# Tethered underwater inspection vehicle (ROV)

**Who and why**
- Crews of two who inspect quays, dams, pipes and piles. Divers are slow and costly, and many sites are closed to them.
- A pilot on the surface steers by live video.

**What it must do**
- Look 40° up and down without pitching the vehicle
- Find its way in murky water, and report its position
- Read steel thickness on piles, pipes and flat walls
- Show the scale of a crack on the picture
- Carry a 2 kg object under water by a handle or line up to 60 mm thick, and stay level with it

**Targets**
- Working depth 250 m, IP68, fresh and sea water
- At most 40 kg in air, carried by two people
- Fits a van crate of 900 x 850 x 600 mm with everything fitted and the tether coiled aside
- Holds against a current of 0.75 m/s from ahead; moves sideways and turns on the spot
- Dives of four hours at normal inspection work
- Floats 0 to 10 N light in either water
- Survives a 700 N snatch when pulled out by its tether

**Must work with**
- Our surface unit and 10 mm tether: 300 V DC at up to 2 A on one pair, data on a second pair

**Service**
- Electronics exchanged on deck with hand tools within 30 minutes

**Volume and cost**
- 20 a year
- Build cost under €30,000 with sensors
- At most €8,000 of one-off tooling for the whole product
- Processes and suppliers are open

The designer's answer:

**Depth, crate and power**

At 250 m the sea presses with 2.5 MPa. I size every dry shell for 300 m, 3.0 MPa, which leaves a fifth in hand. The other hard numbers are the 900 mm crate and the 600 W that the tether brings.

Power first. Holding 0.75 m/s with a front of 0.61 x 0.51 m takes about ½ x 1025 x 0.31 x 0.75² x 1.1 = 98 N, before the tether's own drag. I want several times that for manoeuvring, so the thrusters add up to far more than 600 W. Tether power alone fails at the peaks. A battery alone fails on time: 14.8 V x 15 Ah is 222 Wh, and at a mean load that I estimate at 320 W it lasts 0.7 h. So I use both. An isolated converter gives 17 V x 30 A = 510 W for the mean load, and a 150 A pack gives the peaks.

**Two short housings, one above the other**

One 4-inch tube could hold everything, but two 246 mm trays end to end make it 564 mm long, or about 690 mm with its ends and plugs. With the dome kept behind the frame's front edge and jaws reaching 280 mm ahead of it, that breaks the 900 mm limit. I take two tubes of 318 mm, stacked 138 mm apart, with the battery in the lower one, where its weight steadies the vehicle.

Both use the same 6061 tube, 114.3 mm outside. Its ends are bored to 104 mm for the seals, which leaves 5.15 mm of wall: 3.0 x 114.3 / (2 x 5.15) = 33 MPa, far under the 240 MPa at which it yields. The sealing flanges, caps and trays are common to both housings. The flat cap bends: 1.25 x 3.0 x (41.5/10)² = 65 MPa, and about twice that at its middle hole; what the ring of ports adds has to be worked out.

The tilting camera sits behind an acrylic dome of 44 mm radius and 5 mm wall, at 3.0 x 44 / (2 x 5) = 13 MPa in compression. The lower, fixed camera looks through a flat window. That one bends, so it is 28 mm thick: 1.26 x 3.0 x (41.5/28)² = 8.3 MPa. I keep acrylic in bending under 10 MPa, because it creeps and crazes.

**Eight flooded thrusters**

Four level thrusters, turned 30°, give ahead, sideways and yaw. Two vertical thrusters would lift, but a pair abreast can't hold the nose up. A 2 kg load 0.45 m ahead makes 9 N m. Four vertical thrusters, 360 mm apart fore and aft, carry weight and moment with about 35 N up in front and 15 N down behind. The load also hangs 138 mm to one side, which takes some 13 N more from that side's pair than from the other.

The level motors give 0.9 N m at 2,400 rpm, 226 W each; the vertical ones give 0.4 N m at 3,500 rpm, 147 W. Together that is 1,490 W at the shafts, and about 127 A from the bars. I estimate 85 N from each level thruster, so 4 x 85 x cos 30° = 294 N ahead at most: the rear pair then runs backward in its ducts and gives less. Their mounts are sized for 90 N, and the vertical ones' for 50 N.

A dry motor would need a shaft seal against 3 MPa, eight times over. I run epoxy-coated outrunners flooded, in plain bushes of filled PPS, which hardly swells. The propeller sits straight on the rotor, with no gearing. Thrust goes to a bush flange one way and through a collar on the shaft the other way.

**Frame and buoyancy**

A routed HDPE deck, 12 mm thick, is both bumper and main floor. The housings hang under it and stand on it in acetal clamps. Two hoops of 12 mm 6061 plate guard the sides, bear the float and serve as handles: 35.5 kg is 175 N a hoop. Steel sleeves through the deck take the preload of hoop and thruster bolts, which polyethylene would lose by creep.

Below is a folded 3 mm 5052 floor between HDPE sides, opened as a honeycomb to let water through. It stands on four turned 6061 legs of 64 mm with rubber feet under them. On the feet alone, the gripper's jaws would reach 8 mm too low when set upright and shut, and 48 mm when open; the legs leave 16 mm under the open jaws. The float is rigid foam of 250 kg/m³, with two blocks of the same foam bonded under it. Trim comes from steel plates of 100 x 40 x 12 mm, each worth about 47 cm³ x 7 g/cm³ = 0.33 kg, or a little over 3 N. I fit three in fresh water. Sea water lifts some 36 litres by 9 N more, so it needs about three extra plates and longer screws.

**Gripper, probe and sonar**

The gripper's motor gives 0.6 N m at 300 rpm to a bronze M10 x 1.5 screw. With friction that is 0.6 / (0.0045 x 0.228), nearly 600 N on the push rod, and 13.5 mm of stroke in 1.8 s. Each jaw gets 300 N at 28 mm from its pivot, which leaves 300 x 28 / 203 = 41 N at the tip. The thread locks itself, so holding needs no current. At 250 m the sea pushes the 12 mm rod inward with 280 N. That helps the grip and still leaves about 300 N for opening. The acetal jaws bow outward, so that they close round a handle instead of pinching it.

The camera's tilt is easy: a 15 g camera on a light printed cradle needs under 0.01 N m, against the servo's rated 0.06.

An imaging sonar stands on the floor between gripper and thickness probe. With its holder at the skid's edge, the probe would end 230 mm behind the jaws, which would keep it off flat walls, level pipes and wide piles. So the holder stands 250 mm further forward, on a boom of 16 mm acetal. Under water that pulls the nose down with about 1.4 N m; a block of the float's foam takes up 1.2 N m of it. Glue doesn't hold on acetal, so two M5 screws with large washers hold the block on the boom. Its lift also makes up for the weight of boom and legs. Two parallel lasers, 186 mm apart, put a scale on the picture. A beacon sits in an opening of the float, with a free view upward.

**Made twenty at a time**

The tooling limit settles the thrusters. A mould for one duct, with its recesses and rear struts, would take most of €8,000, and there are two sizes. I print the ducts in PETG filament, and the stator bases, nose cones and propellers in nylon powder. Printing lets struts, pad and tail cone be one piece with the duct. The bush seats are reamed after printing, since both bushes must lie in line.

Metal plates are laser-cut, plastic plates and foam are routed, and housings, lamps and shafts are turned. Wet aluminium is hard anodised, and zinc anodes protect the larger pieces. Sensors, motors, battery, converter and connectors are bought.

**Everything plugs in at the back**

Each rear cap has eleven M10 ports in a ring and an M20 socket in the middle, for the cable that links the housings. Plugs are keyed by kind, and the 300 V inlet has a coupling thread of its own, so it can't meet a 15 V socket. With its plugs off and two lock screws out, a housing's core draws out aft. The upper flange dips 5 mm below the deck's top, so the deck has a 6 mm deep way for it. Speed controllers lie on an 8 mm aluminium tray, and two rails carry the heat to the wet tube.

Assembly runs upward: skid with lamps, sonar, probe and gripper; then the deck, built up aside with housings and thrusters; then hoops, float, tether and plugs. Each level thruster comes off with its own plate by three bolts.

**Check against the brief**

The weighted line for the tether, named below, is not in the model that follows; it stays open until its weight is known and the buyer agrees to work with it.

- Depth, IP68: the stresses worked above are for 300 m; to be pressure-tested. The foam's crushing and loss of lift at 2.5 MPa aren't shown; that needs its maker's figures before release.
- Mass: not shown yet; I estimate 35.5 kg, or about 37 kg with the plates for sea water, against 40 kg, so 18.5 kg for each of two people; to be weighed.
- Crate: met, about 810 x 720 x 575 mm over probe, cables, acoustic modem, tether splice and feet, against 900 x 850 x 600 mm.
- Current: to be tested. At most 195 N remains for the tether, and at 3.5 N/m that is up to 55 m lying across the flow, but for less than 20 minutes: 4 x 226 W at the shafts draws about 1,140 W, the converter, pulled down to the pack's voltage, gives 30 A x 14.8 V = 444 W, and the pack runs down. Where the current runs the full depth it is **missed**: 250 x 3.5 = 875 N, and even half of that is too much. There the tether must go down along a weighted line and leave it within 10 m of the vehicle, where 98 + 35 = 133 N takes at least 1,140 x (133/294)^1.5 = 350 W; the weight has to be worked out.
- Sideways and turning: met by the level thrusters' layout, with up to 4 x 85 x sin 30° = 170 N sideways and a lever of 0.22 m for turning.
- Four hours: to be tested; 320 W estimated against 510 W.
- Trim: to be set in the tank; I expect about 4 N light in fresh water. In sea water it is **missed** as drawn, at 4 + 9 = 13 N: the extra plates and longer screws aren't in the model yet and must be added.
- Snatch of 700 N: to be tested at the U-bolt on the front hoop. The loop pulls 8 mm off the hoop's face, so the bending of the M5 legs must be calculated first.
- Tilt: met, 45° each way. When the camera looks 40° down, the deck's front edge lies about 20° below the middle of the picture and hides what is under it.
- Murky water: to be tested. The jaws reach 290 mm ahead of the sonar on one side and may shade its view there. The probe on its boom reaches as far on the other side, which may leave only some 40° clear between them, and about 30° while the jaws are open. If that is too little, the sonar must move forward.
- Position: to be tested, with the beacon's receiver at the surface.
- Crack scale: met straight ahead; the lasers don't tilt with the camera.
- 2 kg by a 60 mm handle: met by shape, with about 80 mm inside the shut jaws; the lift is to be tested. As fitted, the jaws lie nearly level and close round an upright stretch of the handle. For a level handle the crew must set the gripper a quarter turn round in its clamps before the dive: the level thruster above it comes off, and four clamp screws are loosened. One dive serves only one of the two.
- Wall thickness: met by shape on piles, pipes and flat walls, with the gripper fitted. The probe's tip lies 526 mm ahead of the vehicle's middle and the jaws reach 511 mm at most as they swing, so the probe touches first, by 15 mm. How much it shades the sonar has to be tested.
- Surface unit and tether: met for the tether's size. The supply isn't shown: 510 W out of 600 W leaves 90 W for losses in tether and converter, which must be added up. The data link is to be tested.
- Exchange in 30 minutes: to be timed.
- Build cost and tooling: not costed; both must be before release. Common housings, printing and routing serve it, and nothing needs a mould.

Weak spots still open: the vertical jets strike the level ducts and the skid when the vehicle climbs, so I expect only 100 to 130 N upward, against less than 200 N downward, where the ducts run backward. Moving them clear would widen the frame. The sonar has 6 mm under the lower window's ring, and flexing may use most of it; I have to calculate that, and lower the sonar's stand if they can touch. At peak torque the thrusters would ask for more than the pack's 150 A, so the board scales them back. The probe is the foremost part and takes the knocks; its boom bends, so that 50 N up or down at the probe's tip moves it about 8 mm.

design.py (build123d, millimetres) builds the pieces and their assembly, and ends with product, the parts list, where each made piece names the folder of its shop programs. Part 1 of 5:

FILE: design.py
"""Tethered inspection ROV: a foam float over an open frame with two pressure housings, eight flooded thrusters and a tool skid."""
import math
from collections import defaultdict
from functools import cache
from types import SimpleNamespace

from build123d import *

# ---------------------------------------------------------------- standard sizes
PITCH = {2: 0.4, 2.5: 0.45, 3: 0.5, 4: 0.7, 5: 0.8, 6: 1, 10: 1.5, 20: 1.5}  # M20 is the fine thread
CLEAR = {2: 2.4, 2.5: 2.9, 3: 3.4, 4: 4.5, 5: 5.5, 6: 6.6}
KEY = {2: 1.5, 2.5: 2, 3: 2.5, 4: 3, 5: 4}
CAP_HEAD = {2: 3.8, 2.5: 4.5, 3: 5.5, 4: 7, 5: 8.5}
BUTTON_HEAD = {2.5: (4.7, 1.4), 3: (5.7, 1.65), 4: (7.6, 2.2), 5: (9.5, 2.75)}
TAPPING_HEAD = {2.2: (4.2, 1.83), 2.9: (5.5, 2.41)}
PILOT = {2.2: 1.7, 2.9: 2.3}
LOCK_NUT = {4: (7, 3.2, 5), 5: (8, 4.7, 6.2)}
WASHER_T = 1
SINK = 2.24  # countersunk head over thread diameter, ISO 10642
PRESS, SHAFT_PRESS, RUN = 0.04, 0.026, 0.06  # on the diameter
EDGE_BREAK = 0.3  # chamfer on the cut edges of hoops, webs and floor; it isn't drawn

# ---------------------------------------------------------------- skid
FOOT_D, FOOT_H, FEET = 30, 15, [(x, y) for x in (-188, 188) for y in (-122, 80)]
LEG_D, LEG_H = 28, 64  # clear of the jaws when they are set upright; all heights here are counted from LEG_H above the ground, and it is added at the end
SHEET, BEND_R = 3, 4
FLOOR_TOP = FOOT_H + SHEET
SKID_Y, SIDE_X, SIDE_LOW, SIDE_TOP, PLATE = 225, 218, 20, 135, 12
LIP_Y, LIP_H, LIP_SCREW_Z, LIP_SCREWS = 195, 34, 39, (-170, -60, 60, 170)
CELL_ROW, CELL_WEB, CELL_BORDER, CELL_COLUMNS = 51, 4, 15, range(-3, 4)
CELL_PITCH, CELL_FIRST = CELL_ROW * math.cos(math.radians(30)), -202
WEIGHT_L, WEIGHT_W, WEIGHT_T, WEIGHT_PITCH = 100, 40, 12, 70
WEIGHT_AT, WEIGHT_COUNT = (-112, 196), 3  # a stack that trims it 4 N light in fresh water, and level within 3 degrees
JET_WINDOW = (164, 201, 130, 214)  # from x to x and y to y, under each rear lift thruster
ANODE_D, ANODE_T, FLOOR_ANODE, WEB_ANODE_Z = 30, 8, (180, 30), 368
SMALL_ANODE_D, SMALL_ANODE_T, CAP_ANODE, PLUG_ANODE = 16, 6, (0, 54), (0, 18)  # for the housings and the gripper, which their clamps insulate

# ---------------------------------------------------------------- frame
DECK_Z = 256
DECK_TOP = DECK_Z + PLATE
HOOP_Y, HOOP_X, HOOP_TOP, BAR = 145, 290, 458, 14
CROSS_TOP, CROSS_X, SHOULDER_X = 398, 204, 247
CROSS_Z = CROSS_TOP - PLATE
LUG_X, LUG_END, LUG_H, STRUT_LUG = 297, 304, 9, 10
STRUT_KNEE, STRUT_LOW, STRUT_SCREWS = 150, 100, (108, 124)
WEB_X, WEB_T, WEB_Y, WEB_SCREWS = 158, 8, 200, (-70, 0, 70)
EYE_Z, EYE_PITCH, EYE_D, EYE_OUT, EYE_IN = 295, 20, 5, 10, 22  # the tether's U-bolt: its legs run so far out of and into the hoop's face
LIMITER_D, LIMITER_HOLE, HEAD_HOLE = 8, 8.2, 9  # steel sleeves take the bolts' preload off the polyethylene
MOUNT_T, MOUNT_BOLTS = 4, [(120, 212), (165, 218), (182, 122)]  # a plate for each drive thruster; its bolts stand clear of the web
MOUNT_OUTLINE = [(104, 220, 8), (174, 229, 8), (174, 138, 10), (197, 120, 8), (178, 107, 8), (126, 165, 30)]
DECK_OUTLINE = [(140, 225, 60), (200, 256, 40), (258, 256, 30), (289, 236, 30), (306, 172, 40)]
DECK_WAY_W, DECK_WAY_DEEP, DECK_WAY_Y = 60, 6, 215  # the upper housing's flanges slide out through these
RUN_H, STRAP_T, STRAP_REACH, STRAP_W = 4.3, 1.2, 9, 10  # P-clips: the cable over the face, strap, cable to screw, width
WEB_CLIPS, DECK_CLIPS, DECK_RUN_X = (-65, 0), (-100, 80), 84
DECK_WELL = [(174, 132, 10), (174, 205, 20), (200, 236, 20), (256, 234, 24), (284, 180, 20), (266, 132, 10)]

# ---------------------------------------------------------------- float: height, then corner, notch and side lobe as (x, y, radius)
FLOAT_Y, FLOAT_EDGES = -6, (9, 14, 10)
FLOAT_LEVELS = [
    (CROSS_TOP, (170, 188, 18), (170, 100, 12), (200, 100, 14)),
    (473, (183, 218, 22), (183, 117, 14), (264, 117, 22)),
    (510, (132, 166, 18), (132, 68, 42), (224, 68, 18)),
]
FLOAT_TOP = FLOAT_LEVELS[-1][0]
WELL_TOP, WELL, WELL_DROP, WELL_R = 200, 156, 22, 14  # diagonals of the diamond well
BLOCK_X, BLOCK_W, BLOCK_L, BLOCK_H = 110, 88, 134, 60  # two blocks under the float
SLEEVE_X, SLEEVE_D, SLEEVE_L, SLEEVE_THREAD, GLUE = 110, 20, 30, 17, 0.5

# ---------------------------------------------------------------- pressure housings, 4-inch series
UPPER_Y, UPPER_Z, LOWER_Y, LOWER_Z = 0, 328, -29, 190
TUBE_D, TUBE_RAW, TUBE_BORE, TUBE_L = 114.3, 101.6, 104, 318  # 4 inch tube; 1.2 a side is bored from its ends for the seals
FLANGE_D, FLANGE_T, FLANGE_BORE, FLANGE_PCD, SPIGOT_L = 130, 12, 82, 120, 26
LAND, LAND_L = 0.8, 7  # the lock screws sit in a wider step, so that the O-rings pass their holes untouched
LOCK_AT, LOCK_TURN = 4, 30  # the lock screws are turned clear of the laser pods
GLANDS, GLAND_W, GLAND_D = (10, 17.5), 4.7, 98.4  # for O-rings 98 x 3.5
FACE_SEAL, FACE_W, FACE_DEPTH = 90, 3.4, 2  # for O-rings 90 x 2.5
RING_T, RIM_D, RIM_T, DOME_R, DOME_WALL, CAP_T = 12, 108, 8, 44, 5, 10
WINDOW_T, WINDOW_RIM_T = 28, 24  # 8.3 MPa in the acrylic at 300 m
HOUSING_END = TUBE_L / 2 + FLANGE_T
PORT_THREAD, PORT_L, PORT_H, PORT_WALL = 10, 10, 22, 13  # M10 x 1.5 penetrators and bulkhead sockets
PORT_R, PORTS, LINK_PORT = 35.5, range(-5, 6), "centre"  # counted from the bottom of a rear cap, rising to the right
SOCKET = SimpleNamespace(thread=PORT_THREAD, flats=14, hex=6, nose=12, top=16, sleeve=15, plug=34, keys=(90, 270))  # the thrusters'; keys: where the insert has its flats
SIGNAL_SOCKET = SimpleNamespace(**vars(SOCKET) | {"keys": (90, 210)})
INLET_SOCKET = SimpleNamespace(**vars(SOCKET) | {"flats": 15, "nose": 14, "sleeve": 17, "keys": (90,)})  # for the tether's 300 V: its insert and its thread fit no other
LINK_SOCKET = SimpleNamespace(thread=20, flats=27, hex=8, nose=24, top=20, sleeve=28, plug=44, keys=(90,))
NOSE_PITCH, INSERT_L, PLUG_GRIP, TWIN_X = 1, 7, 8, 3.2
CLAMP_T, CLAMP_GAP, CLAMP_SCREW_X, CLAMP_CROWN = 20, 1, 64, 64
UPPER_CLAMPS, LOWER_CLAMPS = (-85, 85), (-115, 55)
UPPER_CLAMP_X, UPPER_EAR, POD_SCREW_X, LOWER_CLAMP_X, LOWER_EAR = 130, 30, 122, 74, 34

# ---------------------------------------------------------------- electronics trays
BULKHEAD_D, BULKHEAD_BORE, BULKHEAD_PCD, BULKHEAD_T = 100, 80, 90, 6
TRAY_L, TRAY_W, TRAY_T, TRAY_Z, TRAY_SCREW_X, BRACKET_T = 246, 94, 8, 8, 30, 4
TRAY_TOP = TRAY_Z + TRAY_T
TRAY_REAR = TUBE_L / 2 - SPIGOT_L - BULKHEAD_T
TRAY_FRONT = TRAY_REAR - TRAY_L
ESC_Y, ESC_W, ESC_L, ESC_H, ESC_X, ESC_SCREW_X = 82, 17, 32, 7, (-26.25, -8.75, 8.75, 26.25), 41
ESC_PAD_T, ESC_PAD_SQUEEZE, SPONGE_T, SPONGE_SQUEEZE = 1, 0.1, 3, 0.9  # the sponge presses each controller with about 23 N, whatever its height
ESC_ROW, ESC_SEAT = 2 * ESC_X[-1] + ESC_W, ESC_PAD_T - ESC_PAD_SQUEEZE
ESC_CLAMP_W, ESC_CLAMP_T, ESC_CLAMP_LEG = 12, 4, 2.5
ESC_CLAMP_L, ESC_CLAMP_SPAN, ESC_CLAMP_ROOM = 2 * ESC_SCREW_X + 8, ESC_ROW + 1, ESC_SEAT + ESC_H + SPONGE_T - SPONGE_SQUEEZE
RAIL_X, RAIL_Y, RAIL_L, RAIL_H, RAIL_SCREW_X, RAIL_SCREWS = 37, 77, 98, 30, 42, (-44, -15, 15, 44)  # two heat rails lead the tray's heat to the tube
RAIL_PAD_T, RAIL_PAD_SQUEEZE, RAIL_PAD_ARC = 2, 0.5, (-26, 9)  # from angle to angle, above the level
RAIL_R = TUBE_RAW / 2 - RAIL_PAD_T + RAIL_PAD_SQUEEZE
BUS_Y, BUS_L, BUS_W, BUS_T, BUS_SCREW_X, INSULATOR_T, INSULATOR_RIM = (44, 8), 84, 10, 6, 37, 2, 2
BUS_TOP = TRAY_TOP + INSULATOR_T + BUS_T
FEED_X, PALM_T, LUG_NECK, LUG_BARREL = 17.5, 2, 11, 9
BOARD_Y, BOARD_W, BOARD_L, BOARD_T, BOARD_INSET, SPACER_H = -58, 70, 100, 1.6, 4, 3
FUSE_Y, RELAY_Y, LINK_FUSE_Y, MODULE_W, MODULE_H, MODULE_SCREW_X, EAR_T = 82, 60, 38, 18, 14, 28, 3
STUD_X, STUD_L, BRIDGE_W, BRIDGE_T = 15, 11, 13, 2
LUG_TURN, STUD_ROOM, LUG_WAY_L, LUG_PLAY = 40, 14, 27, 0.6  # each lug lies in a channel of the stud guard, turned away from the next stud
STUD_WALL, STUD_WALL_H, STUD_PLATE_T = 2, 12, 4
BATTERY_Y, BATTERY_L, CELL_D, CRADLE_L, CRADLE_WALL, CRADLE_SCREW_X = -47, 140, 18.6, 14, 2, 40
PACK_PLUG_DROP, PACK_PLUG_IN, PACK_PLUG_OUT, PACK_POLE_X = 36, 8, 18, 6
CONVERTER_W, CONVERTER_H, CONVERTER_PITCH, CHARGER_W = 36, 12, 18, 16
CONVERTER_Y, CHARGER_Y = FUSE_Y + CONVERTER_PITCH / 2, FUSE_Y + CONVERTER_PITCH
MODEM_Y, MODEM_HOLES, STACK_H, COMPUTER_Y, COMPUTER_HOLES = 24, (42, 26), 15, -76, (49, 58)
LOOM_SLOT_Y, REAR_SLOT_Y = -3, TRAY_REAR - 12
TILT_Y, CRADLE_REACH, CAMERA_W, CAMERA_PITCH, CAMERA_POST, CAMERA_H = -172, 19, 32, 28, 3, 15
SERVO_X, SERVO_L, SERVO_W, SERVO_AX, SERVO_EARS, SERVO_HOLES = -1, 22.8, 12.2, 6.1, 32.3, (-19.2, 8.6)
SERVO_UP, SERVO_DOWN, SERVO_COLLAR, SERVO_TIP, SERVO_EAR_T, SPLINE = 6.8, 15.9, 10.8, 13.8, 2.5, 4.8
HORN_TOP, HORN_T, HORN_HUB, HORN_REACH, SERVO_SEAT_T = 15, 1.5, 7.2, 18, 8
FIXED_CAMERA_Y, LEAK_Z = -153, -44
HOOD_Z, HOOD_WALL, HOOD_BORE, HOOD_STEP, HOOD_RINGS = 8, 1.5, 15, 2.8, (23, 28, 33, 38)  # the rings round the fixed camera's lens, from its board

# ---------------------------------------------------------------- thrusters: z along the shaft, 0 at the duct's mouth, the pad toward +y
LIFT = SimpleNamespace(name="Lift", duct=47, throat=39, length=54, body=20, nose=38, tail=84, pad=49, bolt=3, insert=4, stator=14, ring=17.5, ring_wall=1.5, pitch=75, chord=31, nose_screw=13.5, nose_lip=13)
DRIVE = SimpleNamespace(name="Drive", duct=68, throat=57, length=70, body=32, nose=58, tail=106, pad=72, bolt=4, insert=8, stator=24, ring=29, ring_wall=2.2, pitch=115, chord=42, nose_screw=22, nose_lip=26)
LIFT_AT, DRIVE_AT, VECTOR = (WEB_X + WEB_T + LIFT.pad, 180, 323), (138, 195, DECK_Z - MOUNT_T - DRIVE.pad), 30  # the rear four
PAD_Z, PAD_PITCH, PAD_W = -28, 19, 29
ARM_ANGLES, ARM_W, ARM_TOP, ARM_LOW, ARM_SEAT = (45, 135, 225, 315), 8, -3, -14, 3.5
ARM_SCREW_Z = (ARM_TOP + ARM_LOW) / 2
HUB_L, STEM_D, STEM_END, STACK_TOP, STACK_L = 12, 12, -35, -17, 14  # the motor's inside
BUSH_SEAT = 7.97  # reamed
SHAFT_D, BUSH_D, BUSH_L, BUSH_FLANGE, END_PLAY, COLLAR_D, COLLAR_L = 6, 8, 6, 12, 0.15, 14, 7
ROTOR_TOP, RING_TOP, RING_END, ROTOR_END, ROTOR_SCREW = STEM_END - 1 - END_PLAY, -14, -41, -44, 10
PROP_TOP, PROP_END, BLADE_Z, TAIL_Z, NOSE_CABLE_Z = -13, -47, -28, -50.5, 7
BLADE_STATIONS = [(0.66, 4), (0.8, 3.8), (0.92, 3.5), (1, 3.1), (1, 2.7), (0.85, 2.3), (0.5, 1.8)]  # share of the chord and thickness, root to tip
COLLAR_Z = 1 + END_PLAY
SET_Z, SHAFT_FLAT, SHAFT_FLAT_L = COLLAR_Z + COLLAR_L / 2, 2.5, 5.5

# ---------------------------------------------------------------- lamps and lasers: z forward, 0 at the front face
LAMP_D, BEZEL_D, BEZEL_L, LAMP_L, LAMP_CLAMP_AT = 30, 36, 18, 62, 48
PANE_D, PANE_T, PANE_Z, LAMP_BORE, LED_Z, LAMP_SEAL = 28.6, 7, -9, 20, -22, 24  # 7.7 MPa in the acrylic at 300 m
CLIP_R, CLIP_W, CLIP_EAR, CLIP_SCREW, CLIP_TOP = 20, 16, 9, 25, 33
UPPER_LAMP = (WEB_X - CLIP_R, -198, 317)
LAMP_SPACER, LOWER_LAMP_Y, LOWER_LAMP_Z, LAMP_DIP = 8, -180, 120, {-1: 36, 1: 16}
POD_X, POD_Y, POD_FLANGE, POD_D, POD_L, POD_PCD, POD_RING_T = 93, -186, 55, 44, 117, 48, 14
POD_PANE_D, POD_PANE_T, POD_BORE, POD_SEAL, LASER_D, LASER_L, LASER_SLEEVE_L = 41, 11, 31, 35, 12, 45, 30  # 7.8 MPa in the acrylic at 300 m
LASER_BORE, AIM_RINGS = 12.6, (5, 25)  # two rings of three set screws aim each laser through 1.7 degrees

# ---------------------------------------------------------------- gripper: z forward, 0 at the tube's front end, the jaws open along x
GRIPPER_AT, GRIPPER_ROLL, GRIPPER_CLAMPS, GRIPPER_CLAMP_T, GRIPPER_SCREW_X, GRIPPER_EAR = (138, -253, 70), 13, (-160, -85), 16, 35, 26
GRIP_D, GRIP_BORE, GRIP_L, GRIP_SEAL, GRIP_GLAND = 55, 48, 190, 44, (10, 13.4)  # the groove takes an O-ring 44 x 2.5
NOSE_REAR, TONGUE_Z, NOSE_END, JAW_T, FORK, CHEEK_T, CHEEK_SCREW = -40, 14, 34, 18, 18.6, 4, (17, 24)
PIVOT, PIVOT_D, PIVOT_BORE, STROKE, PIN_D, PIN_HOLE = (28, 52), 8, 5.2, 13.5, 5, 4.97
PIN_Z = PIVOT[1] - STROKE / 2
JAW_SWING = 2 * math.degrees(math.atan(STROKE / 2 / PIVOT[0]))
LAP, LAP_FROM = 6, 228  # the tips are halved and pass each other by twice this
JAW_OUTLINE = [(14, 39, 3), (34, 36, 8), (47, 48, 8), (78, 127, 6), (54, 199, 6), (9, 255, 2), (-LAP, 255), (-LAP, 245), (0, 245, 4), (30, 194, 4), (41, 136, 4), (3, 74, 2), (8, 56, 4)]
JAW_SLOTS = [((35, 88), (47, 113)), ((58, 139), (52, 166)), ((42, 194), (32, 210))]
ROD_D, ROD_NUT_D, ROD_REAR, ROD_SHOULDER, ROD_TONGUE, ROD_THREAD, ROD_SEAL_Z = 12, 18, -34.5, -3, 6, 26.5, 19.5  # the drive inside
ROD_NECK, ROD_LEAD, ROD_WAY, GUIDE_D, GUIDE_SEAT, GUIDE_L, BUFFER_T, LEAD_COLLAR = 10, 2.7, 12.2, 14, 13.97, 10, 2, -37
LEAD_D, LEAD_TIP, LEAD_END, LEAD_SOCKET, BEARING_Z, BEARING_BORE, BEARING_D, BEARING_W, BEARING_STOP = 10, -10, -68, 17, -50.5, 15, 32, 9, 28
MOUNT_D, MOUNT_PCD, MOTOR_Z, MOTOR_PLATE_T, COUPLING_Z = 47.6, 42, -72, 4, -61
MOTOR_D, MOTOR_GEAR, MOTOR_CAN, MOTOR_CAN_D, MOTOR_PCD, MOTOR_DEEP = 36, 33, 57, 35.8, 28, 7
MOTOR_BOSS, MOTOR_BOSS_H, MOTOR_SHAFT, MOTOR_SHAFT_L, MOTOR_FLAT, MOTOR_FLAT_L = 22, 2.5, 8, 20, 7, 15
MOTOR_L, ENCODER_L = MOTOR_GEAR + MOTOR_CAN, 7
PLUG_T, PLUG_L, PLUG_WAY = 6, 18, 25

# ---------------------------------------------------------------- sensors and tether
SONAR_W, SONAR_L, SONAR_H, SONAR_Y, SONAR_Z, SONAR_FACE_H = 125, 122, 62, -220, 57, 30
SONAR_SCREWS = [(x, y) for x in (-35, 35) for y in (-185, -145)]
STAND_W, STAND_FRONT, STAND_Y, STAND_REAR, STAND_SCREWS = 96, -196, -118, -78, [(-30, -92), (30, -92)]
PROBE_X, PROBE_Z, PROBE_D, PROBE_L, PROBE_SCREW_R, HOLDER_T, HOLDER_W, HOLDER_SCREW_X = -176, 81, 30, 110, 35, 16, 82, 20
GUARD_T, GUARD_GAP, PROBE_Y = 10, 40, -523  # the soft membrane stands 1 proud of the guard
HOLDER_FRONT, BOOM_W, BOOM_T, BOOM_REAR, BOOM_SCREW_Y = SKID_Y + 250, 56, 16, -142, (-217, -151)  # the boom brings the probe ahead of the jaws
BOOM_FLOAT_W, BOOM_FLOAT_L, BOOM_FLOAT_H, BOOM_FLOAT_Y = 86, 156, 42, -310
BOOM_FLOAT_SCREWS = [(-20, -365), (20, -255)]  # on either side of the probe's cable
GUARD_BORE_D, GUARD_BORE_DEEP = 8, 4.5  # the screws' heads lie 0.5 under the guard's face
MODEM_AT, SIDE_MODEM_D, SIDE_MODEM_H, SIDE_MODEM_SCREWS = (313, -30), 62, 88, [(-18, -13), (-18, 13)]
BEACON_D, BEACON_TOP, BEACON_NECK, BEACON_SCREW, SPINE_W, SPINE_SCREW_X = 70, 492, 44, 13, 76, 31
SPINE_Z = UPPER_Z + CLAMP_CROWN
GLAND_L, MODEM_SOCKET_Z, BEACON_GLAND_Z = 12, 14, 25
TETHER_D, TETHER_Y, GRIP_FROM, GRIP_TO, SPLICE_TO, SPLICE_D = 10, -122, (-307, 355), (-324, 476), (-366, 167), 30
PROBE_RUN_Y, PROBE_RUN_Z, PROBE_TIE_X = -130, 23, 32  # the probe's cable crosses the floor, and carries a tie
CABLE_D, LINK_D, GROMMET_HOLE = 6, 14, 11
WEB_SLOT_W, WEB_SLOT_ANGLE = 8, 45  # a rear lift thruster's cable slips in from the web's edge, with its plug on
MAIN_WIRE, LINK_WIRE, CONVERTER_WIRE, ESC_WIRE = 7.5, 6, 3.4, 2.8  # over the insulation of 16, 10, 4 and 2.5 mm2

UP = (Align.CENTER, Align.CENTER, Align.MIN)
DOWN = (Align.CENTER, Align.CENTER, Align.MAX)
X, Y, Z = Vector(1, 0, 0), Vector(0, 1, 0), Vector(0, 0, 1)
SIDES = (-1, 1)


# ================================================================ sketches and features
def at(origin, z=Z, x=None):
    """A place whose z axis points along z."""
    return Location(Plane(origin=origin, z_dir=z, x_dir=x))


def polar(r, angle):
    return r * math.cos(math.radians(angle)), r * math.sin(math.radians(angle))


def circle_of(r, count, z, start=0):
    return [Pos(*polar(r, start + 360 * k / count), z) for k in range(count)]


def radial(r, angle, z):
    """A place on a cylinder, looking outward."""
    return at((*polar(r, angle), z), (*polar(1, angle), 0))


def mirrored(half):
    """The whole outline from its +x half."""
    return half + [(-p[0], *p[1:]) for p in reversed(half)]


def outline(points):
    """A polygon; a point's third number rounds that corner."""
    if sum(a[0] * b[1] - a[1] * b[0] for a, b in zip(points, points[1:] + points[:1])) < 0:
        points = points[::-1]
    with BuildSketch() as sketch:
        Polygon(*[p[:2] for p in points], align=None)
        for x, y, radius in (p for p in points if len(p) > 2):
            fillet(sketch.vertices().sort_by_distance((x, y, 0))[0], radius)
    return sketch.sketch


def profile(*points):
    """The half section of a round piece as (radius, z); a point's third number chamfers that corner."""
    corners = []
    for before, point, after in zip(points[-1:] + points[:-1], points, points[1:] + points[:1]):
        here = Vector(point[:2])
        ends = [here + (Vector(p[:2]) - here).normalized() * point[2] for p in (before, after)] if len(point) > 2 else [here]
        corners += [(p.X, p.Y) for p in ends]
    return corners


def turned(section, mode=Mode.ADD):
    revolve(Plane.XZ * outline(section), Axis.Z, mode=mode)


def drilled(places, d, depth):
    with Locations(*places):
        Cylinder(d / 2, depth, align=DOWN, mode=Mode.SUBTRACT)


def tapped(places, size, depth):
    """Blind threads, with the tap drill three pitches deeper."""
    drilled(places, size, depth)
    drilled(places, round(size - PITCH[size], 1), depth + 3 * PITCH[size])


def countersunk(places, size, depth):
    drilled(places, CLEAR[size], depth)
    with Locations(*places):
        Cone(size / 2, SINK * size / 2, (SINK - 1) * size / 2, align=DOWN, mode=Mode.SUBTRACT)


def key_socket(flats, top, depth):
    with Locations((0, 0, top - depth)):
        add(Solid.extrude(Face(Wire.make_polygon([polar(flats / math.sqrt(3), 60 * k) for k in range(6)])), Z * depth), mode=Mode.SUBTRACT)


def hexagon(flats, z=0):
    with BuildSketch(Plane.XY.offset(z)) as sketch:
        RegularPolygon(flats / 2, 6, major_radius=False)
    return sketch.sketch


def ogive(r, base, tip):
    """Half section of a pointed cone with a round tip."""
    length = tip - base
    with BuildSketch(Plane.XZ) as sketch:
        with BuildLine():
            Bezier((r, base), (r, base + 0.5 * length), (0.42 * r, base + 0.86 * length), (0.16 * r, tip), (0, tip))
            Polyline((0, tip), (0, base), (r, base))
        make_face()
    return sketch.sketch


def foil(plane, chord, thickness, angle=0):
    with BuildSketch(plane) as sketch:
        Ellipse(chord / 2, thickness / 2, rotation=angle)
    return sketch.sketch


# ================================================================ standard parts
@cache
def make_cap_screw(size, length):
    with BuildPart() as screw:
        turned(profile((0, -length), (size / 2, -length, 0.12 * size), (size / 2, 0), (CAP_HEAD[size] / 2, 0), (CAP_HEAD[size] / 2, size, 0.08 * size), (0, size)))
        key_socket(KEY[size], size, 0.55 * size)
    return screw.part


@cache
def make_button_screw(size, length):
    head, high = BUTTON_HEAD[size]
    with BuildPart() as screw:
        with BuildSketch(Plane.XZ):
            with BuildLine():
                Polyline((0.22 * head, high), (0, high), (0, -length), (0.38 * size, -length), (size / 2, 0.12 * size - length), (size / 2, 0), (head / 2, 0), (head / 2, 0.15 * high))
                ThreePointArc((head / 2, 0.15 * high), (0.38 * head, 0.66 * high), (0.22 * head, high))
            make_face()
        revolve(axis=Axis.Z)
        key_socket(0.62 * size, high, 0.7 * high)
    return screw.part


@cache
def make_countersunk_screw(size, length):
    with BuildPart() as screw:
        turned(profile((0, -length), (size / 2, -length, 0.1 * size), (size / 2, (1 - SINK) * size / 2), (SINK * size / 2, 0), (0, 0)))
        key_socket(0.62 * size, 0, 0.4 * size)
    return screw.part


@cache
def make_tapping_screw(size, length):
    head, high = TAPPING_HEAD[size]
    with BuildPart() as screw:
        turned(profile((0, -length), (0.1 * size, -length), (size / 2, 0.8 * size - length), (size / 2, 0), (head / 2, 0), (head / 2, high, 0.4 * high), (0, high)))
        with Locations((0, 0, high)):
            for angle in (0, 90):
                Box(0.5 * head, 0.12 * head, 0.6 * high, rotation=(0, 0, angle), align=DOWN, mode=Mode.SUBTRACT)
    return screw.part


@cache
def make_set_screw(size, length):
    with BuildPart() as screw:
        turned(profile((0, -length), (size / 2, -length, 0.12 * size), (size / 2, 0), (0, 0)))
        key_socket(size / 2, 0, 0.39 * length)
    return screw.part


def make_hex_bolt():
    with BuildPart() as bolt:
        extrude(hexagon(10), 4)
        turned(profile((0, -25), (3, -25, 0.6), (3, 0), (0, 0)))
    return bolt.part


@cache
def make_lock_nut(size):
    flats, hex_high, high = LOCK_NUT[size]
    with BuildPart() as nut:
        extrude(hexagon(flats), hex_high)
        turned(profile((0, hex_high), (0.47 * flats, hex_high), (0.47 * flats, high, 0.5), (0, high)))
        drilled([Pos(0, 0, high)], size, high)
    return nut.part


def make_nut():
    flats, high, _ = LOCK_NUT[5]
    with BuildPart() as nut:
        extrude(hexagon(flats), high)
        drilled([Pos(0, 0, high)], 5, high)
    return nut.part


def make_tooth_washer():
    """Bites through the anodising, so that an anode is bonded."""
    with BuildPart() as washer:
        Cylinder(5, WASHER_T, align=UP)
        with PolarLocations(5, 10):
            Box(2.4, 1, WASHER_T, align=UP, mode=Mode.SUBTRACT)
        drilled([Pos(0, 0, WASHER_T)], 5.3, WASHER_T)
    return washer.part


def make_shoulder_washer():
    with BuildPart() as washer:
        turned(profile((1.6, WASHER_T), (3.5, WASHER_T), (3.5, 0), (2.2, 0), (2.2, -4, 0.2), (1.6, -4)))
    return washer.part


def make_u_bolt():
    """Its legs point to -z; z = 0 is the face that it is bolted to."""
    with BuildPart() as bolt:
        with BuildSketch(Plane.XY.offset(EYE_OUT)):
            with Locations((EYE_PITCH / 2, 0)):
                Circle(EYE_D / 2)
        revolve(axis=Axis((0, 0, EYE_OUT), -Y), revolution_arc=180)
        with Locations(*[(s * EYE_PITCH / 2, 0, EYE_OUT) for s in SIDES]):
            Cylinder(EYE_D / 2, EYE_OUT + EYE_IN, align=DOWN)
    return bolt.part


@cache
def make_sleeve(bore, outside, length, align=UP):
    """Spacers, threaded inserts and bearing rings."""
    with BuildPart() as sleeve:
        Cylinder(outside / 2, length, align=align)
        Cylinder(bore / 2, length, align=align, mode=Mode.SUBTRACT)
    return sleeve.part


@cache
def make_o_ring(bore, cord):
    with BuildPart() as ring:
        Torus((bore + cord) / 2, cord / 2)
    return ring.part


def make_foot():
    with BuildPart() as foot:
        turned(profile((2.75, 0), (FOOT_D / 2, 0), (0.42 * FOOT_D, -FOOT_H, 1.5), (6.5, -FOOT_H), (6.5, -5), (2.75, -5)))
    return foot.part


def make_leg():
    """Stands between the floor and a rubber foot; z = 0 is its top."""
    return make_sleeve(CLEAR[5], LEG_D, LEG_H, DOWN)


def make_grommet():
    """Slit, so that it goes round a finished cable; the slit lies away from the web's slot."""
    bore, neck, lip = CABLE_D / 2 + 0.1, GROMMET_HOLE / 2, GROMMET_HOLE / 2 + 1.5
    with BuildPart() as grommet:
        turned(profile((bore, -1.5), (lip, -1.5, 0.8), (lip, 0), (neck, 0), (neck, WEB_T), (lip, WEB_T), (lip, WEB_T + 1.5, 0.8), (bore, WEB_T + 1.5)))
        Box(lip + 1, 0.3, 3 * WEB_T, align=(Align.MAX, Align.CENTER, Align.CENTER), mode=Mode.SUBTRACT)
    return grommet.part


def make_cable_clip():
    """P-clip: its screw is at the origin, and the cable runs along y."""
    with BuildPart() as clip:
        with BuildSketch(Plane.XZ):
            with Locations((STRAP_REACH - 1, 0)):
                Rectangle(STRAP_REACH + 4, 2 * STRAP_T, align=(Align.MAX, Align.MIN))
            with Locations((STRAP_REACH, RUN_H)):
                Circle(RUN_H)
                Circle(RUN_H - STRAP_T, mode=Mode.SUBTRACT)
        extrude(amount=STRAP_W / 2, both=True)
        drilled([Pos(0, 0, 2 * STRAP_T)], 4.3, 2 * STRAP_T)
    return clip.part


def make_penetrator():
    """Compression gland with its own face seal; the thread points to -z."""
    with BuildPart() as gland:
        extrude(hexagon(15), 7)
        turned(profile((0, -PORT_L), (PORT_THREAD / 2, -PORT_L, 0.6), (PORT_THREAD / 2, 7), (7, 7), (7, PORT_H, 1.5), (0, PORT_H)))
        drilled([Pos(0, 0, PORT_H)], CABLE_D + 0.2, PORT_H + PORT_L)
    return gland.part


def keyed_insert(size, room=0):
    """The contacts' carrier; its flats key a plug to its own kind of socket."""
    r = size.nose / 2 - 2 + room
    with BuildSketch(Plane.XY.offset(size.top)) as sketch:
        Circle(r)
        with Locations(*[Rot(0, 0, angle) * Pos(r, 0) for angle in size.keys]):
            Rectangle(2, 2 * r, mode=Mode.SUBTRACT)
    return sketch.sketch


def make_bulkhead_socket(size):
    """Subsea receptacle with its own face seal. It has no cable outside, so a socket wrench goes over it."""
    with BuildPart() as socket:
        extrude(hexagon(size.flats), size.hex)
        turned(profile((0, -PORT_L), (size.thread / 2, -PORT_L, 0.6), (size.thread / 2, size.hex), (size.nose / 2, size.hex), (size.nose / 2, size.top, 0.5), (0, size.top)))
        extrude(keyed_insert(size, 0.1), -INSERT_L, mode=Mode.SUBTRACT)
    return socket.part


def make_cable_plug(size, cable, twin=False):
    """Moulded on its cable, or on two; the fluted sleeve is screwed on by hand. It shares its socket's origin."""
    shoulder, cables = size.top + 6, [Pos(s * TWIN_X, 0, size.plug) for s in (SIDES if twin else (0,))]
    with BuildPart() as plug:
        turned(profile((size.nose / 2, size.hex + 1), (size.sleeve / 2, size.hex + 1, 0.5), (size.sleeve / 2, shoulder, 0.8), (0, shoulder), (0, size.top), (size.nose / 2, size.top)))
        with Locations((0, 0, shoulder)), PolarLocations(size.sleeve / 2 + 0.5, 8):
            Cylinder(1.1, 10, align=DOWN, mode=Mode.SUBTRACT)
        extrude(keyed_insert(size), 0.5 - INSERT_L)
        with Locations(*cables):
            Cylinder(cable / 2 + (1 if twin else cable / 4), size.plug - shoulder + 1, align=DOWN)
        drilled(cables, cable + 0.2, PLUG_GRIP)
    return plug.part


@cache
def make_port_fitting(kind):
    """Vent plug, relief valve, depth sensor or rotary switch, each for an M10 port."""
    knob, high = {"vent": (10, 15), "depth": (13, 11), "switch": (18, 44)}[kind]
    with BuildPart() as fitting:
        extrude(hexagon(SOCKET.flats), 7)
        stem = [(5, 18), (knob / 2, 20)] if kind == "switch" else [(knob / 2, 7)]  # the switch's knob stands clear of the plugs
        turned(profile((0, -PORT_L), (PORT_THREAD / 2, -PORT_L, 0.6), (PORT_THREAD / 2, 7), *stem, (knob / 2, high, 1), (0, high)))
        if kind == "depth":
            drilled([Pos(0, 0, high)], 3, 3)
        else:
            with Locations((0, 0, high)), PolarLocations(knob / 2 + 0.6, 6):
                Cylinder(1.5, 0.4 * high, align=DOWN, mode=Mode.SUBTRACT)
    return fitting.part


# ================================================================ skid and frame
WEIGHT_SCREWS = [(WEIGHT_AT[0] + s * WEIGHT_PITCH / 2, WEIGHT_AT[1]) for s in SIDES]


def floor_cells():
    """Centres of the honeycomb; the floor stays whole under the sonar's stand, the weights and the gripper's clamps."""
    for column in CELL_COLUMNS:
        for row in range(9):
            x, y = column * CELL_PITCH, CELL_FIRST + (row + column % 2 / 2) * CELL_ROW
            under_stand = any(math.dist((x, y), p) < 0.68 * CELL_ROW for p in STAND_SCREWS + WEIGHT_SCREWS)
            under_clamp = any(math.dist((x, y), (GRIPPER_AT[0] - GRIPPER_SCREW_X, at_y)) < 0.68 * CELL_ROW for at_y in GRIPPER_CLAMPS)
            if y < SKID_Y - CELL_BORDER and not (under_stand or under_clamp):
                yield x, y


def floor_holes():
    holes = FEET + WEIGHT_SCREWS
    holes += [(GRIPPER_AT[0] + s * GRIPPER_SCREW_X, y) for s in SIDES for y in GRIPPER_CLAMPS]
    return holes + [(PROBE_X + s * HOLDER_SCREW_X, y) for s in SIDES for y in BOOM_SCREW_Y] + STAND_SCREWS + [FLOOR_ANODE]


FLAT_X = SIDE_X - SHEET - BEND_R


def floor_sketch():
    """The flat of the floor between its two bends."""
    with BuildSketch() as sketch:
        RectangleRounded(2 * FLAT_X, 2 * SKID_Y, 6)
        with BuildSketch(mode=Mode.SUBTRACT):
            with Locations(*floor_cells()):
                RegularPolygon((CELL_ROW - CELL_WEB) / 2, 6, major_radius=False)
            Rectangle(2 * FLAT_X, 2 * (SKID_Y - CELL_BORDER), mode=Mode.INTERSECT)
        with Locations(*[(sx * FLAT_X, sy * (LIP_Y + 2)) for sx in SIDES for sy in SIDES]):
            SlotOverall(12, 4, mode=Mode.SUBTRACT)  # bend reliefs
        x0, x1, y0, y1 = JET_WINDOW
        with Locations(*[(s * (x0 + x1) / 2, (y0 + y1) / 2) for s in SIDES]):
            RectangleRounded(x1 - x0, y1 - y0, 6, mode=Mode.SUBTRACT)
        with Locations(*floor_holes()):
            Circle(CLEAR[5] / 2, mode=Mode.SUBTRACT)
    return sketch.sketch


def make_floor():
    with BuildPart() as floor:
        extrude(floor_sketch(), SHEET, dir=Z)
        with BuildSketch(Plane.XZ):
            with Locations((FLAT_X, SHEET + BEND_R)):
                Circle(SHEET + BEND_R)
                Circle(BEND_R, mode=Mode.SUBTRACT)
                Rectangle(20, 20, align=(Align.MIN, Align.MAX), mode=Mode.INTERSECT)
            with Locations((SIDE_X, SHEET + BEND_R)):
                Rectangle(SHEET, LIP_H - SHEET - BEND_R, align=(Align.MAX, Align.MIN))
            mirror(about=Plane.YZ)
        extrude(amount=LIP_Y, both=True)
        drilled([at((s * SIDE_X, y, LIP_SCREW_Z - FOOT_H), X * s) for s in SIDES for y in LIP_SCREWS], CLEAR[5], SHEET)
    return floor.part


def make_skid_side():
    """Lies in its sheet: x runs aft, y up. Its windows are."""
    with BuildPart() as side:
        with BuildSketch():
            add(outline(mirrored([(SKID_Y, SIDE_LOW, 12), (SKID_Y, SIDE_TOP, 24)])))
            for s in SIDES:
                add(outline([(s * 8, 56, 12), (s * 122, 56, 12), (s * 122, SIDE_TOP - 20, 12), (s * 8, SIDE_TOP - 20, 12)]), mode=Mode.SUBTRACT)
                add(outline([(s * 138, 56, 8), (s * 205, 56, 8), (s * 205, 92, 8), (s * 138, 92, 8)]), mode=Mode.SUBTRACT)
        extrude(amount=PLATE)
        holes = [(y, LIP_SCREW_Z) for y in LIP_SCREWS] + [(s * HOOP_Y, z) for s in SIDES for z in STRUT_SCREWS] + [(LOWER_LAMP_Y, LOWER_LAMP_Z)]
        drilled([Pos(*p, PLATE) for p in holes], CLEAR[5], PLATE)
    return side.part


def make_trim_weight():
    with BuildPart() as weight:
        with BuildSketch():
            RectangleRounded(WEIGHT_L, WEIGHT_W, 6)
        extrude(amount=WEIGHT_T)
        drilled([Pos(s * WEIGHT_PITCH / 2, 0, WEIGHT_T) for s in SIDES], CLEAR[5], WEIGHT_T)
    return weight.part


def make_strut():
    """Lies in its plate: x outward, y up."""
    inner = SIDE_X + PLATE
    with BuildPart() as strut:
        extrude(outline([(inner, STRUT_LOW, 2), (inner + PLATE, STRUT_LOW, 4), (inner + PLATE, STRUT_KNEE, 10), (HOOP_X - 3, DECK_Z - STRUT_LUG, 3), (LUG_END, DECK_Z - STRUT_LUG, 2),
                         (LUG_END, DECK_Z), (HOOP_X - BAR, DECK_Z), (inner, STRUT_KNEE + 5, 20)]), PLATE, dir=Z)
        drilled([at((LUG_X, DECK_Z, PLATE / 2), Y)], CLEAR[5], STRUT_LUG)
        drilled([at((inner, z, PLATE / 2), -X) for z in STRUT_SCREWS], 5, PLATE)
    return strut.part


def make_hoop():
    """Guard, carrying handle and the float's bearer. Lies in its plate: x across, y up."""
    half = [(CROSS_X, CROSS_TOP, 6), (SHOULDER_X, HOOP_TOP, 6), (HOOP_X, HOOP_TOP, 4), (HOOP_X, DECK_TOP + LUG_H, 1.5), (LUG_END, DECK_TOP + LUG_H, 3), (LUG_END, DECK_TOP),
            (HOOP_X - BAR, DECK_TOP), (HOOP_X - BAR, HOOP_TOP - BAR, 6), (SHOULDER_X + 6, HOOP_TOP - BAR, 8), (CROSS_X + 7, CROSS_Z, 10)]
    with BuildPart() as hoop:
        extrude(outline(mirrored(half)), PLATE, dir=Z)
        drilled([at((s * LUG_X, DECK_TOP + LUG_H, PLATE / 2), Y) for s in SIDES], 5, LUG_H)
        drilled([at((s * SLEEVE_X, CROSS_TOP, PLATE / 2), Y) for s in SIDES], CLEAR[6], PLATE)
        countersunk([at((s * (WEB_X + WEB_T / 2), CROSS_TOP, PLATE / 2), Y) for s in SIDES], 4, PLATE)
        drilled([at((-HOOP_X, EYE_Z + s * EYE_PITCH / 2, PLATE / 2), -X) for s in SIDES], CLEAR[EYE_D], BAR)
    return hoop.part


def drive_place(sx, sy):
    return at((sx * DRIVE_AT[0], sy * DRIVE_AT[1], DRIVE_AT[2]), nose := Vector(-sx * math.sin(math.radians(VECTOR)), sy * math.cos(math.radians(VECTOR)), 0), Z.cross(nose))


def lift_place(sx, sy):
    return at((sx * LIFT_AT[0], sy * LIFT_AT[1], LIFT_AT[2]), Z, Y * sx)


def pad_holes(size):
    return [at((a * PAD_PITCH / 2, size.pad, PAD_Z + b * PAD_PITCH / 2), Y) for a in SIDES for b in SIDES]


def fourfold(points):
    return [(sx * x, sy * y) for sx in SIDES for sy in SIDES for x, y in points]


MOUNT_PAD = [tuple((drive_place(1, 1) * hole).position)[:2] for hole in pad_holes(DRIVE)]
HOOP_FEET = fourfold([(LUG_X, HOOP_Y)])
UPPER_SCREWS = [(s * x, y) for y in UPPER_CLAMPS for x in (CLAMP_SCREW_X, POD_SCREW_X) for s in SIDES]
LOWER_SCREWS = [(s * CLAMP_SCREW_X, y) for y in LOWER_CLAMPS for s in SIDES]
WEB_FEET = [(s * (WEB_X + WEB_T / 2), y) for s in SIDES for y in WEB_SCREWS]
MODEM_FEET = [(MODEM_AT[0] + x, MODEM_AT[1] + y) for x, y in SIDE_MODEM_SCREWS]


def make_deck():
    """Bumper and main deck."""
    with BuildPart() as deck:
        with BuildSketch():
            add(outline(mirrored([(x, -y, r) for x, y, r in DECK_OUTLINE] + DECK_OUTLINE[::-1])))
            for sx in SIDES:
                for sy in SIDES:
                    add(outline([(sx * x, sy * y, r) for x, y, r in DECK_WELL]), mode=Mode.SUBTRACT)
            with Locations((-231, 0), (231, 0)):
                RectangleRounded(102, 224, 20, mode=Mode.SUBTRACT)
            with Locations((-112, -5), (112, -5)):
                RectangleRounded(60, 120, 15, mode=Mode.SUBTRACT)
            with Locations((0, -15)):
                RectangleRounded(110, 100, 15, mode=Mode.SUBTRACT)
            with Locations((0, -170)):
                RectangleRounded(150, 66, 15, mode=Mode.SUBTRACT)
            with Locations((0, 160)):
                RectangleRounded(200, 90, 15, mode=Mode.SUBTRACT)
        extrude(amount=PLATE)
        drilled([Pos(*p, PLATE) for p in UPPER_SCREWS + LOWER_SCREWS], CLEAR[5], PLATE)
        drilled([Pos(*p, PLATE) for p in HOOP_FEET + fourfold(MOUNT_BOLTS)], LIMITER_HOLE, PLATE)
        drilled([Pos(*p, PLATE) for p in WEB_FEET + MODEM_FEET], CLEAR[4], PLATE)
        drilled([Pos(*p, PLATE) for p in fourfold(MOUNT_PAD)], HEAD_HOLE, PLATE)
        drilled([Pos(s * (DECK_RUN_X + STRAP_REACH), y, PLATE) for s in SIDES for y in DECK_CLIPS], 4, PLATE)
        with Locations(*[(0, s * DECK_WAY_Y, PLATE) for s in SIDES]):
            Box(DECK_WAY_W, 30, DECK_WAY_DEEP, align=DOWN, mode=Mode.SUBTRACT)
    return deck.part


def make_thruster_mount():
    """Comes off with its thruster. It lies as at the rear right, and is turned over for the other hand.."""
    with BuildPart() as mount:
        extrude(outline(MOUNT_OUTLINE), MOUNT_T, dir=Z)
        drilled([Pos(*p, MOUNT_T) for p in MOUNT_PAD], CLEAR[DRIVE.bolt], MOUNT_T)
        drilled([Pos(*p, MOUNT_T) for p in MOUNT_BOLTS], CLEAR[5], MOUNT_T)
    return mount.part


WEB_GROMMET = Pos(LIFT_AT[1], LIFT_AT[2] + NOSE_CABLE_Z) * Rot(0, 0, WEB_SLOT_ANGLE)


def make_web():
    """Carries two lift thrusters and a lamp, and props the hoops. Lies in its plate: x runs aft, y up. Its windows are."""
    with BuildPart() as web:
        with BuildSketch() as sketch:
            add(outline(mirrored([(WEB_Y, DECK_TOP, 2), (WEB_Y, 335, 14), (HOOP_Y + 14, CROSS_Z, 8)])))
            for s in SIDES:
                add(outline([(s * 7, DECK_TOP + 22, 10), (s * 58, DECK_TOP + 22, 10), (s * 58, CROSS_Z - 14, 10), (s * 7, CROSS_Z - 14, 10)]), mode=Mode.SUBTRACT)
                add(outline([(s * 72, DECK_TOP + 22, 10), (s * 152, DECK_TOP + 14, 10), (s * 134, 330, 30), (s * 130, CROSS_Z - 14, 10), (s * 72, CROSS_Z - 14, 10)]), mode=Mode.SUBTRACT)
            with Locations(WEB_GROMMET):
                Circle(GROMMET_HOLE / 2, mode=Mode.SUBTRACT)
                Rectangle(30, WEB_SLOT_W, align=(Align.MIN, Align.CENTER), mode=Mode.SUBTRACT)
            mouth = sketch.vertices().filter_by(lambda v: abs(abs((WEB_GROMMET.inverse() * Pos(v)).position.Y) - WEB_SLOT_W / 2) < 0.001)
            fillet(mouth.sort_by_distance(WEB_GROMMET.position)[:4], 1)
        extrude(amount=WEB_T)
        pads = [(lift_place(1, sy) * hole).position for sy in SIDES for hole in pad_holes(LIFT)]
        drilled([Pos(p.Y, p.Z, WEB_T) for p in pads], CLEAR[LIFT.bolt], WEB_T)
        drilled([Pos(UPPER_LAMP[1] + LAMP_CLAMP_AT, UPPER_LAMP[2] + CLIP_SCREW, WEB_T)], CLEAR[5], WEB_T)
        drilled([Pos(0, WEB_ANODE_Z, WEB_T)], 5, WEB_T)
        drilled([Pos(y, LIFT_AT[2] + NOSE_CABLE_Z - STRAP_REACH, WEB_T) for y in WEB_CLIPS], 4, WEB_T)
        tapped([at((y, DECK_TOP, WEB_T / 2), -Y) for y in WEB_SCREWS] + [at((s * HOOP_Y, CROSS_Z, WEB_T / 2), Y) for s in SIDES], 4, 10)
    return web.part


def float_section(z, corner, notch, lobe):
    quarter = [corner, notch, lobe]
    return Pos(0, FLOAT_Y, z) * outline(mirrored([(x, -y, r) for x, y, r in quarter] + quarter[::-1]))


def diamond(z, diagonal):
    return Pos(0, FLOAT_Y, z) * outline([(*polar(diagonal / 2, 90 * k), WELL_R) for k in range(4)])

SLEEVES = [(sx * SLEEVE_X, sy * HOOP_Y) for sx in SIDES for sy in SIDES]


@cache
def make_float():
    """Rigid closed-cell foam, sealed and painted."""
    with BuildPart() as foam:
        loft([float_section(*level) for level in FLOAT_LEVELS], ruled=True)
        for (z, *_), radius in zip(FLOAT_LEVELS, FLOAT_EDGES):
            fillet(foam.edges().filter_by(lambda e: abs((e @ 0).Z - z) + abs((e @ 1).Z - z) < 0.01), radius)
        loft([diamond(CROSS_TOP - 1, WELL), diamond(FLOAT_TOP - WELL_DROP, WELL), diamond(FLOAT_TOP + 1, WELL_TOP)], ruled=True, mode=Mode.SUBTRACT)
        fillet(foam.faces().sort_by(Axis.Z)[-1].inner_wires()[0].edges(), FLOAT_EDGES[-1])
        drilled([at((*p, CROSS_TOP), -Z) for p in SLEEVES], SLEEVE_D + GLUE, SLEEVE_L)
    return foam.part


def make_float_block():
    with BuildPart() as block:
        with BuildSketch():
            RectangleRounded(BLOCK_W, BLOCK_L, 12)
        extrude(amount=BLOCK_H)
    return block.part


SLEEVE_SECTION = profile((3, 0), (SLEEVE_D / 2, 0, 0.5), *[p for z in (7, 18) for p in ((SLEEVE_D / 2, z), (SLEEVE_D / 2 - 1.5, z), (SLEEVE_D / 2 - 1.5, z + 4), (SLEEVE_D / 2, z + 4))],
                         (SLEEVE_D / 2, SLEEVE_L, 1), (0, SLEEVE_L), (0, SLEEVE_THREAD + 4), (2.5, SLEEVE_THREAD + 4), (2.5, SLEEVE_THREAD), (3, SLEEVE_THREAD))


def make_float_sleeve():
    with BuildPart() as sleeve:
        turned(SLEEVE_SECTION)
    return sleeve.part


def clamp_half(shape, seats, screws, thickness):
    """Half of a split clamp, lying in its plate: the seats' axes are on y = 0 and the body is above."""
    high = max(p[1] for p in shape)
    extrude(outline(shape), thickness, dir=Z)
    for x, d in seats:
        drilled([Pos(x, 0, thickness)], d, thickness)
    drilled([at((x, high, thickness / 2), Y) for x in screws], CLEAR[5], high)


UPPER_SEATS = [(0, TUBE_D), (-POD_X, POD_D), (POD_X, POD_D)]
UPPER_CLAMP_SCREWS = [s * x for x in (CLAMP_SCREW_X, POD_SCREW_X) for s in SIDES]
LOWER_CLAMP_SCREWS = [s * CLAMP_SCREW_X for s in SIDES]
GRIPPER_CLAMP_SCREWS = [s * GRIPPER_SCREW_X for s in SIDES]
SPLIT = CLAMP_GAP / 2


def make_upper_saddle():
    with BuildPart() as saddle:
        clamp_half(mirrored([(UPPER_CLAMP_X, SPLIT), (UPPER_CLAMP_X, UPPER_Z - DECK_TOP, 2)]), UPPER_SEATS, UPPER_CLAMP_SCREWS, CLAMP_T)
        with BuildSketch():
            with Locations((-POD_X, 41), (POD_X, 41)):
                RectangleRounded(40, 22, 8)
        extrude(amount=CLAMP_T, mode=Mode.SUBTRACT)  # cable ways
    return saddle.part


def make_upper_clamp():
    with BuildPart() as clamp:
        clamp_half(mirrored([(UPPER_CLAMP_X, SPLIT), (UPPER_CLAMP_X, UPPER_EAR, 3), (CLAMP_SCREW_X - 8, UPPER_EAR, 3.5), (SPINE_W / 2 + 3, CLAMP_CROWN, 4)]),
                   UPPER_SEATS, UPPER_CLAMP_SCREWS, CLAMP_T)
        tapped([at((s * SPINE_SCREW_X, CLAMP_CROWN, CLAMP_T / 2), Y) for s in SIDES], 4, 10.5)
    return clamp.part


def make_lower_saddle():
    with BuildPart() as saddle:
        clamp_half(mirrored([(LOWER_CLAMP_X, SPLIT), (LOWER_CLAMP_X, DECK_Z - LOWER_Z, 2)]), [(0, TUBE_D)], LOWER_CLAMP_SCREWS, CLAMP_T)
    return saddle.part


def make_lower_clamp():
    with BuildPart() as clamp:
        clamp_half(mirrored([(LOWER_CLAMP_X, SPLIT), (LOWER_CLAMP_X, LOWER_EAR, 3), (CLAMP_SCREW_X - 8, LOWER_EAR, 3.5), (30, CLAMP_CROWN, 20)]),
                   [(0, TUBE_D)], LOWER_CLAMP_SCREWS, CLAMP_T)
    return clamp.part


def make_gripper_saddle():
    with BuildPart() as saddle:
        clamp_half(mirrored([(GRIPPER_SCREW_X + 8, SPLIT), (GRIPPER_SCREW_X + 8, GRIPPER_AT[2] - FLOOR_TOP, 2)]), [(0, GRIP_D)], GRIPPER_CLAMP_SCREWS, GRIPPER_CLAMP_T)
    return saddle.part


def make_gripper_clamp():
    with BuildPart() as clamp:
        clamp_half(mirrored([(GRIPPER_SCREW_X + 8, SPLIT), (GRIPPER_SCREW_X + 8, GRIPPER_EAR, 3), (GRIPPER_SCREW_X - 9, GRIPPER_EAR, 3.5), (14, 35, 12)]),
                   [(0, GRIP_D)], GRIPPER_CLAMP_SCREWS, GRIPPER_CLAMP_T)
    return clamp.part


def make_spine():
    """Carries the beacon from clamp to clamp."""
    with BuildPart() as spine:
        with BuildSketch():
            RectangleRounded(SPINE_W, UPPER_CLAMPS[1] - UPPER_CLAMPS[0] + CLAMP_T, 5)
            with Locations((0, -56), (0, 50)):
                RectangleRounded(48, 36, 8, mode=Mode.SUBTRACT)
        extrude(amount=SHEET)
        drilled([Pos(s * SPINE_SCREW_X, y, SHEET) for s in SIDES for y in UPPER_CLAMPS], CLEAR[4], SHEET)
        drilled([Pos(0, FLOAT_Y) * p for p in circle_of(BEACON_SCREW, 4, SHEET, 45)], CLEAR[4], SHEET)
    return spine.part


# ================================================================ pressure housings
def lock_holes(d, z, turn=0):
    return [radial(d / 2, turn + angle, z) for angle in (0, 180)]


def tube_lock_holes():
    return [place for s in SIDES for place in lock_holes(TUBE_D, s * (TUBE_L / 2 - LOCK_AT), s * LOCK_TURN)]


def tube_section(d, bore, length, *step):
    """A tube about its middle, with 20 degree lead-ins for the O-rings."""
    end = [*step, (bore / 2, length / 2 - LAND_L - 2.5), (bore / 2 + LAND, length / 2 - LAND_L - 0.3), (bore / 2 + LAND, length / 2, 0.3), (d / 2, length / 2, 0.5)]
    return profile(*end, *[(p[0], -p[1], *p[2:]) for p in reversed(end)])


def land(spigot, z):
    return [(spigot + LAND, z), (spigot + LAND, z - LAND_L, 0.3), (spigot, z - LAND_L)]


TUBE_SECTION = tube_section(TUBE_D, TUBE_BORE, TUBE_L, (TUBE_RAW / 2, TUBE_L / 2 - SPIGOT_L - 5), (TUBE_BORE / 2, TUBE_L / 2 - SPIGOT_L - 2))


def make_housing_tube():
    with BuildPart() as tube:
        turned(TUBE_SECTION)
        drilled(tube_lock_holes(), CLEAR[3], 8)
    return tube.part


SPIGOT_R, SPIGOT_END = TUBE_BORE / 2 - 0.05, -FLANGE_T - SPIGOT_L
FLANGE_SECTION = profile((FLANGE_BORE / 2, 0, 0.5), (FLANGE_D / 2, 0, 0.5), (FLANGE_D / 2, -FLANGE_T, 0.5), *land(SPIGOT_R, -FLANGE_T),
                         *[(r, -FLANGE_T - z) for g in GLANDS for r, z in ((SPIGOT_R, g), (GLAND_D / 2, g), (GLAND_D / 2, g + GLAND_W), (SPIGOT_R, g + GLAND_W))],
                         (SPIGOT_R, SPIGOT_END + 2), (SPIGOT_R - 0.7, SPIGOT_END), (FLANGE_BORE / 2, SPIGOT_END, 0.5))


def face_groove(bore, width, depth, z):
    turned([(bore / 2, z), (bore / 2 + width, z), (bore / 2 + width, z - depth), (bore / 2, z - depth)], Mode.SUBTRACT)


def make_sealing_flange():
    with BuildPart() as flange:
        turned(FLANGE_SECTION)
        face_groove(FACE_SEAL, FACE_W, FACE_DEPTH, 0)
        drilled(circle_of(FLANGE_PCD / 2, 12, 0), 4, FLANGE_T)
        tapped(lock_holes(2 * (SPIGOT_R + LAND), -FLANGE_T - LOCK_AT, LOCK_TURN), 3, 6.5)
        tapped([p * Rot(180, 0, 0) for p in circle_of(BULKHEAD_PCD / 2, 4, SPIGOT_END, 45)], 3, 7.5)
    return flange.part


CAP_SECTION = profile((LINK_SOCKET.thread / 2, 0), (FLANGE_D / 2, 0, 0.5), (FLANGE_D / 2, CAP_T, 1), (LINK_SOCKET.thread / 2, CAP_T))


def port_spot(k):
    return (0, 0) if k == LINK_PORT else polar(PORT_R, 360 * k / len(PORTS) - 90)


def make_rear_cap():
    with BuildPart() as cap:
        turned(CAP_SECTION)
        drilled(circle_of(FLANGE_PCD / 2, 6, CAP_T), CLEAR[4], CAP_T)
        drilled([Pos(*port_spot(k), CAP_T) for k in PORTS], PORT_THREAD, CAP_T)
        drilled([Pos(*CAP_ANODE, CAP_T)], 4, CAP_T)  # outside the face seal
    return cap.part


def ring_section(thick, rim, *relief):
    return profile((RIM_D / 2 + 0.15, 0, 0.4), (FLANGE_D / 2, 0, 0.5), (FLANGE_D / 2, thick, 1), (DOME_R + 0.5, thick, 1), (DOME_R + 0.5, rim, *relief), (RIM_D / 2 + 0.15, rim))


DOME_RING_SECTION, WINDOW_RING_SECTION = ring_section(RING_T, RIM_T), ring_section(WINDOW_T, WINDOW_RIM_T, 1)


def make_retaining_ring(section, thick, screws):
    with BuildPart() as ring:
        turned(section)
        drilled(circle_of(FLANGE_PCD / 2, screws, thick), CLEAR[4], thick)
    return ring.part


def make_dome_ring():
    return make_retaining_ring(DOME_RING_SECTION, RING_T, 6)


def make_window_ring():
    return make_retaining_ring(WINDOW_RING_SECTION, WINDOW_T, 12)


def make_dome():
    inner = DOME_R - DOME_WALL
    with BuildPart() as dome:
        with BuildSketch(Plane.XZ):
            with BuildLine():
                Polyline((inner, RIM_T), (inner, 0), (RIM_D / 2, 0), (RIM_D / 2, RIM_T), (DOME_R, RIM_T))
                CenterArc((0, RIM_T), DOME_R, 0, 90)
                CenterArc((0, RIM_T), inner, 0, 90)
                Line((0, RIM_T + inner), (0, RIM_T + DOME_R))
            make_face()
        revolve(axis=Axis.Z)
    return dome.part


WINDOW_SECTION = profile((0, 0), (RIM_D / 2, 0, 0.4), (RIM_D / 2, WINDOW_RIM_T, 0.4), (DOME_R, WINDOW_RIM_T, 1), (DOME_R, WINDOW_T, 1), (0, WINDOW_T))


def make_window():
    with BuildPart() as window:
        turned(WINDOW_SECTION)
    return window.part


# ================================================================ inside the housings
TRAY_MID = TRAY_Z + TRAY_T / 2
